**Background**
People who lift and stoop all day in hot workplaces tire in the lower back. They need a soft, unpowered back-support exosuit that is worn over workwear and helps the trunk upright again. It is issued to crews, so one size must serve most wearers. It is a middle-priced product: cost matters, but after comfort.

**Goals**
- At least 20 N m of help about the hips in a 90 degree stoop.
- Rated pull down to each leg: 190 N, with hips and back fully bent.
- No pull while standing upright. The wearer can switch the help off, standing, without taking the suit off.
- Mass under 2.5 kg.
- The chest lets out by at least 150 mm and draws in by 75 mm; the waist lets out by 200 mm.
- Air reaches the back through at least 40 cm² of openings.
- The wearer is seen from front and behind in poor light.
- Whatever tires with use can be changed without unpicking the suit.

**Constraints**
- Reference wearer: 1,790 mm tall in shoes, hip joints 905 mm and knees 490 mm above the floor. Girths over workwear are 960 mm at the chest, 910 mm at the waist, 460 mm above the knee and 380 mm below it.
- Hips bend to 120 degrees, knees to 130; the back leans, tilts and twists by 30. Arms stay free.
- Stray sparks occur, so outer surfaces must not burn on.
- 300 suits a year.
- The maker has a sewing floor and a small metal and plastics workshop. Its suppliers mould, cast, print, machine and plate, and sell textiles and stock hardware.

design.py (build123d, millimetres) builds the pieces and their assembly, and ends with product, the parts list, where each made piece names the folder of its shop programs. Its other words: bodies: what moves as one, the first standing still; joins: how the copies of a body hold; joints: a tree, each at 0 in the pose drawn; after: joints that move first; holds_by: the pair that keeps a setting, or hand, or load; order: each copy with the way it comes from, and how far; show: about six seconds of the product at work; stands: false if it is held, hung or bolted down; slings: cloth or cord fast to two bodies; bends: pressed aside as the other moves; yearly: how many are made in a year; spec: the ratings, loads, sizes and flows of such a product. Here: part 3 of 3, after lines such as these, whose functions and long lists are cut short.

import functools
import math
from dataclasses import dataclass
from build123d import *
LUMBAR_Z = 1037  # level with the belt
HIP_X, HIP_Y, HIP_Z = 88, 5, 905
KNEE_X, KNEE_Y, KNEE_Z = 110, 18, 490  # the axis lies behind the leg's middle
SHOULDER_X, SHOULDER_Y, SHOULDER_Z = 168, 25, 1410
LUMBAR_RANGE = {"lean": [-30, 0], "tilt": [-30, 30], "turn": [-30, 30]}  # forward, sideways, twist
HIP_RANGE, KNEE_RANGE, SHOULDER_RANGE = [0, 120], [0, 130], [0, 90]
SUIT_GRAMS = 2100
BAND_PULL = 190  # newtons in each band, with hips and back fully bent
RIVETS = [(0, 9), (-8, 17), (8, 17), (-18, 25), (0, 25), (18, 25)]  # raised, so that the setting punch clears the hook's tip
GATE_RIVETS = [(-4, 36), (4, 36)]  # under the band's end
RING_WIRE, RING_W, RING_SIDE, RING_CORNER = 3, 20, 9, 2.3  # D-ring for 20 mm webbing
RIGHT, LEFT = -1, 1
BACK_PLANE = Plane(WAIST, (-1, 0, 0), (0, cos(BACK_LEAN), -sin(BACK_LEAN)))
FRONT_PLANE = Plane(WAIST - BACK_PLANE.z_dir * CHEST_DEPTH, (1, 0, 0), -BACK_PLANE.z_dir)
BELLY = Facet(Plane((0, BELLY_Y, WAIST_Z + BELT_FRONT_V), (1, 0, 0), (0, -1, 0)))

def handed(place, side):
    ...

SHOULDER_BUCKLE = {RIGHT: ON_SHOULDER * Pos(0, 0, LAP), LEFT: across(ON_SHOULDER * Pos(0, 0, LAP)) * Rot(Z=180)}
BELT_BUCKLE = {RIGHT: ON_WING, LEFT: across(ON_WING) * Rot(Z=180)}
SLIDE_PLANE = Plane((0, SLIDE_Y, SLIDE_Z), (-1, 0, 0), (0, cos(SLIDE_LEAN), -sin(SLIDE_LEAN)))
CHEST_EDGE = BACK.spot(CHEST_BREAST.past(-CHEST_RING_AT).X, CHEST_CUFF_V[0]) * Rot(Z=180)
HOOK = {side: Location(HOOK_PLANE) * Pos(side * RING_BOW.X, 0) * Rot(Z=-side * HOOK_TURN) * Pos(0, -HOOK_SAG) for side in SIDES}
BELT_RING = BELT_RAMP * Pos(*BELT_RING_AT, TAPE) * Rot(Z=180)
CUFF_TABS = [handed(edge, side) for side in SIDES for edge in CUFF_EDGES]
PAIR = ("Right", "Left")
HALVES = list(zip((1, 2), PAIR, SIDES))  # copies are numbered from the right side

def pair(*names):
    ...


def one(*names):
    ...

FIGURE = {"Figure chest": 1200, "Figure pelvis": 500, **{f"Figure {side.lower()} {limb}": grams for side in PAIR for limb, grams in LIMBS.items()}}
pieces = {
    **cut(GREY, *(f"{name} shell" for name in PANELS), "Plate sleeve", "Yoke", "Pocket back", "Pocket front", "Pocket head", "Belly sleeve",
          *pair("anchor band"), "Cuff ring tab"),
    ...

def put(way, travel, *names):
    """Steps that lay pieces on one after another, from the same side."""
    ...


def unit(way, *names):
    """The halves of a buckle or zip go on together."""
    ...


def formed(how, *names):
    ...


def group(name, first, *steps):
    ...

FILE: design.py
def padded(name, edge, *steps):
    """Lining, foam, shell and the tape round their edge; then the panel is wrapped on."""
    made_up = group(name.lower(), f"{name} lining", *formed("wound", f"{name} foam", f"{name} shell", f"{name} {edge}"), *steps)
    return [made_up, *formed("wound", f"@{name.lower()}")]


def ring_on_tab(n, tab, place):
    return [*put(out(place), 30, f"D-ring-{n}"), *formed("threaded", tab)]


def members(steps):
    return [copy for step in steps for copy in (members(step["steps"]) if "group" in step else step["put"]) if copy[0] != "@"]


def out(place):
    return Plane(place).z_dir


def along(place):
    return Plane(place).y_dir


def cuff_rings(k):
    return range(3 * k - 2, 3 * k + 1)


def rivets(k, name="Rivet", holes=RIVETS):
    return [f"{name}-{len(holes) * (k - 1) + n + 1}" for n in range(len(holes))]


def gate_rivets(k):
    return rivets(k, "Gate rivet", GATE_RIVETS)


BEHIND, AHEAD, BELLY_OUT = BACK_PLANE.z_dir, FRONT_PLANE.z_dir, out(BELLY.place)

vest = [*padded("Front", "binding", *put(AHEAD, 30, *pair("front tape"), "Chest loop tape"), *formed("wound", *pair("shoulder loop tape"))),
        *padded("Back", "binding", *formed("wound", *(f"{name} tape-{k}" for name in ("Shoulder hook", "Chest hook", "Pocket loop") for k in (1, 2)))),
        # The rear belt is tacked to the sleeve before the plate goes in; its ends are stitched to the wings afterwards
        group("sleeve", "Plate sleeve", *put(-BEHIND, 30, "Upper vent", "Lower vent"), *put(BEHIND, 30, "Upper wear panel", "Lower wear panel", "Rear belt")),
        *put(BEHIND, 30, "Back plate", "@sleeve"), *formed("wound", "Sleeve binding")]
for k, name, side in HALVES:
    vest += [unit(out(SHOULDER_BUCKLE[side]), f"Buckle socket-{k}", f"Buckle plug-{k}"), *formed("threaded", f"{name} front strap"),
             *ring_on_tab(6 + k, f"Chest ring tab-{k}", handed(CHEST_EDGE, side)), *formed("wound", f"{name} wing webbing"),
             unit(out(BELT_BUCKLE[side]), f"Buckle socket-{2 + k}", f"Buckle plug-{2 + k}"), *formed("threaded", f"Buckle chape-{k}"),
             {"put": one(f"{name} head cap"), "path": [list(SLIDE_PLANE.y_dir * 30), list(BEHIND * 30)]},
             *put(BEHIND, 30, f"Slide-{k}"), *formed("threaded", f"Band loop-{k}")]
vest += [*formed("wound", "Chest webbing"), *formed("threaded", "Under strap", "Over strap"),
         *(step for k, _, side in HALVES for step in ring_on_tab(8 + k, f"Belt ring tab-{k}", handed(BELT_RING, side))),
         group("yoke", "Yoke", *put(BEHIND, 30, "Back stripe", "Back patch"), *put(-BEHIND, 30, "Pull tab-1", "Pull tab-2")),
         *formed("opened", "@yoke"),
         group("pocket", "Pocket back", *put(BEHIND, 30, "Pocket hook tape"), *put(AHEAD, 30, "Pull tab-3", "Pull tab-4"), unit(AHEAD, "Zip", "Zip slider"),
               *put(AHEAD, 60, "Pocket front", "Pocket head", "Chest patch", "Pocket side tape-1", "Pocket side tape-2", "Pocket webbing", "Pocket stripe"),
               *formed("wound", "Pocket binding", "Pocket top hem")),
         *put(AHEAD, 60, "@pocket"),
         *padded("Belly", "hem", group("belly sleeve", "Belly sleeve", *put(BELLY_OUT, 30, "Belly patch")),
                 *put(BELLY_OUT, 30, "@belly sleeve", "Belly tab", "Belt keeper-1", "Belt keeper-2")),
         *formed("threaded", "Front belt")]

calf, thigh, legs = {}, {}, []
for k, name, side in HALVES:
    calf[k] = padded(f"{name} calf", "hem", *formed("wound", f"{name} calf loop tape", f"{name} calf hook tape"),
                     *formed("opened", f"Pull tab-{6 + k}", f"Knee panel-{k}", f"{name} inner link", f"{name} outer link"))
    thigh[k] = [*padded(f"{name} thigh", "hem", *formed("wound", f"{name} thigh loop tape", f"{name} thigh hook tape", f"{name} anchor webbing"),
                        *formed("opened", f"Pull tab-{4 + k}"), *put(AHEAD, 30, *["Size tag"] * (side == RIGHT))),
                *(step for n in cuff_rings(k) for step in ring_on_tab(n, f"Cuff ring tab-{n}", CUFF_TABS[n - 1])),
                *formed("wound", f"{name} anchor band"),
                group(f"hook {k}", f"Hook-{k}", *put(out(HOOK[side]), 10, f"Hook tab-{k}", *rivets(k)),
                      *put(along(HOOK[side]), 50, f"Gate-{k}"), *put(out(HOOK[side]), 10, *gate_rivets(k), f"Foot cap-{k}")),
                {"put": [f"@hook {k}"], "path": [list(along(HOOK[side]) * -RING_WIRE), list(out(HOOK[side]) * 40)]}]
    legs += [*calf[k], *thigh[k], *formed("threaded", f"{name} band")]


# ---------------------------------------------------------------- seams

def sewn(name, *others, how="sew"):
    return [[*one(name, other), how] for other in others]


def panel(name, edge):
    """A padded panel: foam tacked with spray glue between lining and shell, and tape sewn round the edge."""
    return [*sewn(f"{name} foam", f"{name} lining", f"{name} shell", how="glue"), *sewn(f"{name} {edge}", f"{name} lining", f"{name} shell")]


# A strap with its socket, slide, band and hook is sewn to nothing else: unclipped and unhooked, it draws out of yoke and belt as one spare.
joins = [*panel("Back", "binding"), *panel("Front", "binding"), *panel("Belly", "hem"),
         *sewn("Back shell", "Chest webbing"), *sewn("Rear belt", "Lower wear panel"), *sewn("Front shell", "Chest loop tape"),
         *sewn("Plate sleeve", "Upper vent", "Lower vent", "Upper wear panel", "Lower wear panel", "Sleeve binding"),
         *sewn("Sleeve binding", "Back shell", "Chest webbing"), *sewn("Yoke", "Back binding", "Back stripe", "Back patch"),
         *sewn("Pocket binding", "Pocket back", "Pocket front", "Pocket head"), *sewn("Pocket top hem", "Pocket back", "Pocket head"),
         *sewn("Pocket back", "Pocket hook tape"),
         *sewn("Zip", "Pocket front", "Pocket head"), *sewn("Pocket front", "Chest patch", "Pocket webbing"), *sewn("Pocket webbing", "Pocket stripe"),
         *sewn("Belly sleeve", "Belly shell", "Belly patch"), *sewn("Belly shell", "Belly tab"), *sewn("Size tag", "Right thigh shell")]
for k, name, _ in HALVES:
    joins += [*sewn("Front shell", f"{name} front strap", f"{name} front tape", f"{name} shoulder loop tape"), *sewn("Yoke", f"Pull tab-{k}"),
              *sewn("Back lining", f"Shoulder hook tape-{k}", f"Chest hook tape-{k}"),
              *sewn("Back shell", f"Pocket loop tape-{k}", f"{name} wing webbing"), *sewn(f"Chest ring tab-{k}", "Back binding"),
              *sewn(f"Pull tab-{2 + k}", "Pocket back", "Pocket top hem"), *sewn("Pocket front", f"Pocket side tape-{k}"),
              *sewn(f"{name} wing webbing", "Rear belt", f"Buckle chape-{k}"), *sewn(f"Belt ring tab-{k}", "Rear belt"),
              *sewn(f"Belt keeper-{k}", "Belly shell"),
              *sewn(f"{name} head cap", f"{name} band", f"Band loop-{k}"), *sewn(f"Foot cap-{k}", f"{name} band", f"Hook tab-{k}"),
              *sewn(f"Knee panel-{k}", f"{name} calf hem"),
              [f"Gate-{k}", f"D-ring-{cuff_rings(k)[1]}", "snap"],  # the gate is only a keeper: the load goes from ring to hook
              # A rivet is rolled over on the steel only, and holds the leather under its head
              *(join for rivet in rivets(k) for join in sewn(rivet, f"Hook-{k}", f"Hook tab-{k}", how="stake")),
              *(join for rivet in gate_rivets(k) for join in sewn(rivet, f"Gate-{k}", f"Hook tab-{k}", how="stake")),
              *sewn(f"{name} anchor webbing", f"{name} thigh shell", f"{name} anchor band"),
              *(join for n in cuff_rings(k) for join in sewn(f"Cuff ring tab-{n}", f"{name} thigh hem", f"{name} anchor webbing", f"{name} anchor band"))]
    for cuff, tab in ((f"{name} thigh", 4 + k), (f"{name} calf", 6 + k)):
        joins += [*panel(cuff, "hem"), *sewn(f"{cuff} shell", f"{cuff} loop tape", f"Pull tab-{tab}"), *sewn(f"{cuff} lining", f"{cuff} hook tape"),
                  *sewn(f"{cuff} hem", f"Pull tab-{tab}", f"{name} inner link", f"{name} outer link")]


# ---------------------------------------------------------------- motion: the axes are the wearer's, who stands on the left foot

bodies, slings = {}, []
for k, name, _ in reversed(HALVES):
    low = name.lower()
    bodies[f"{low} shank"] = [f"Figure {low} shank-1", *members(calf[k])]
    bodies[f"{low} thigh"] = [f"Figure {low} thigh-1", *members(thigh[k])]
    bodies[f"{low} arm"] = [f"Figure {low} arm-1"]
    slings += [[copy, f"{low} shank", f"{low} thigh"] for copy in one(f"{name} inner link", f"{name} outer link")]
    slings += [[f"{name} band-1", "trunk", f"{low} thigh"]]
bodies["pelvis"] = ["Figure pelvis-1"]
bodies["trunk"] = [*one("Figure chest", *pair("band")), *members(vest)]


def hinge(name, on, moves, at, sense, limits):
    holds_by = one(f"Figure {on.replace('trunk', 'chest')}", f"Figure {moves}")
    return {"name": name, "type": "hinge", "on": on, "moves": moves, "at": list(at), "axis": [sense, 0, 0], "range": limits, "holds_by": holds_by}


def stoop(seconds, hip, knee, arm, bend=0, twist=0, side=0):
    limbs = {f"{name.lower()} {joint}": angle for name in PAIR for joint, angle in (("hip", hip), ("knee", knee), ("shoulder", arm))}
    return {"move": {**limbs, "lumbar.lean": -bend, "lumbar.turn": twist, "lumbar.tilt": side}, "seconds": seconds}

product = {
    "name": "X-Soft passive back-support exosuit",
    "yearly": 300,
    "pieces": pieces,
    "bodies": bodies,
    "joins": joins,
    "joints": [
        hinge("left knee", "left shank", "left thigh", (KNEE_X, KNEE_Y, KNEE_Z), -1, KNEE_RANGE),
        hinge("left hip", "left thigh", "pelvis", (HIP_X, HIP_Y, HIP_Z), 1, HIP_RANGE),
        hinge("right hip", "pelvis", "right thigh", (-HIP_X, HIP_Y, HIP_Z), -1, HIP_RANGE),
        hinge("right knee", "right thigh", "right shank", (-KNEE_X, KNEE_Y, KNEE_Z), 1, KNEE_RANGE),
        {"name": "lumbar", "type": "ball", "on": "pelvis", "moves": "trunk", "at": [0, 0, LUMBAR_Z], "axis": [0, 0, 1], "range": LUMBAR_RANGE,
         "holds_by": one("Figure pelvis", "Figure chest"),  # the whole spine as one joint
         "after": {f"{name.lower()} shoulder": 60 for name in PAIR}},
        *(hinge(f"{name.lower()} shoulder", "trunk", f"{name.lower()} arm", (side * SHOULDER_X, SHOULDER_Y, SHOULDER_Z), -1, SHOULDER_RANGE)
          for _, name, side in HALVES),
    ],
    # There is no supply, drive, board or cable: two bands of 0.65 N/mm do the work, about 130 mm behind the joints. They go taut at 10 degrees of lean.
    # A stoop of 90 degrees stretches each by 175 mm to 115 N, and the pair gives 26 N m at the hips; fully bent, 290 mm gives 190 N.
    # Each stretches over 340 mm between its stitches, so to 1.85 times that at most, and the stitches carry 2.6 N for each mm of their width.
    "bends": [one(band, "Figure pelvis") for band in pair("band")],
    # The pull goes into the thigh by the cuff's gripping lining (friction 1, so 2.7 kPa in a stoop) and by the links to the calf.
    "slings": slings,
    "order": [{"put": one(*FIGURE)}, *vest, *legs],
    "show": [stoop(2, 76, 32, 60, bend=10), stoop(1.5, 30, 12, 50), stoop(1.2, 30, 12, 65, twist=10, side=2), stoop(1.3, 0, 0, 0)],
    "stands": False,  # it is worn
    "spec": {"grams": SUIT_GRAMS,
             "loads": [{"on": f"Hook-{k}", "newtons": BAND_PULL, "way": list(along(HOOK[side]))} for k, _, side in HALVES]},
}
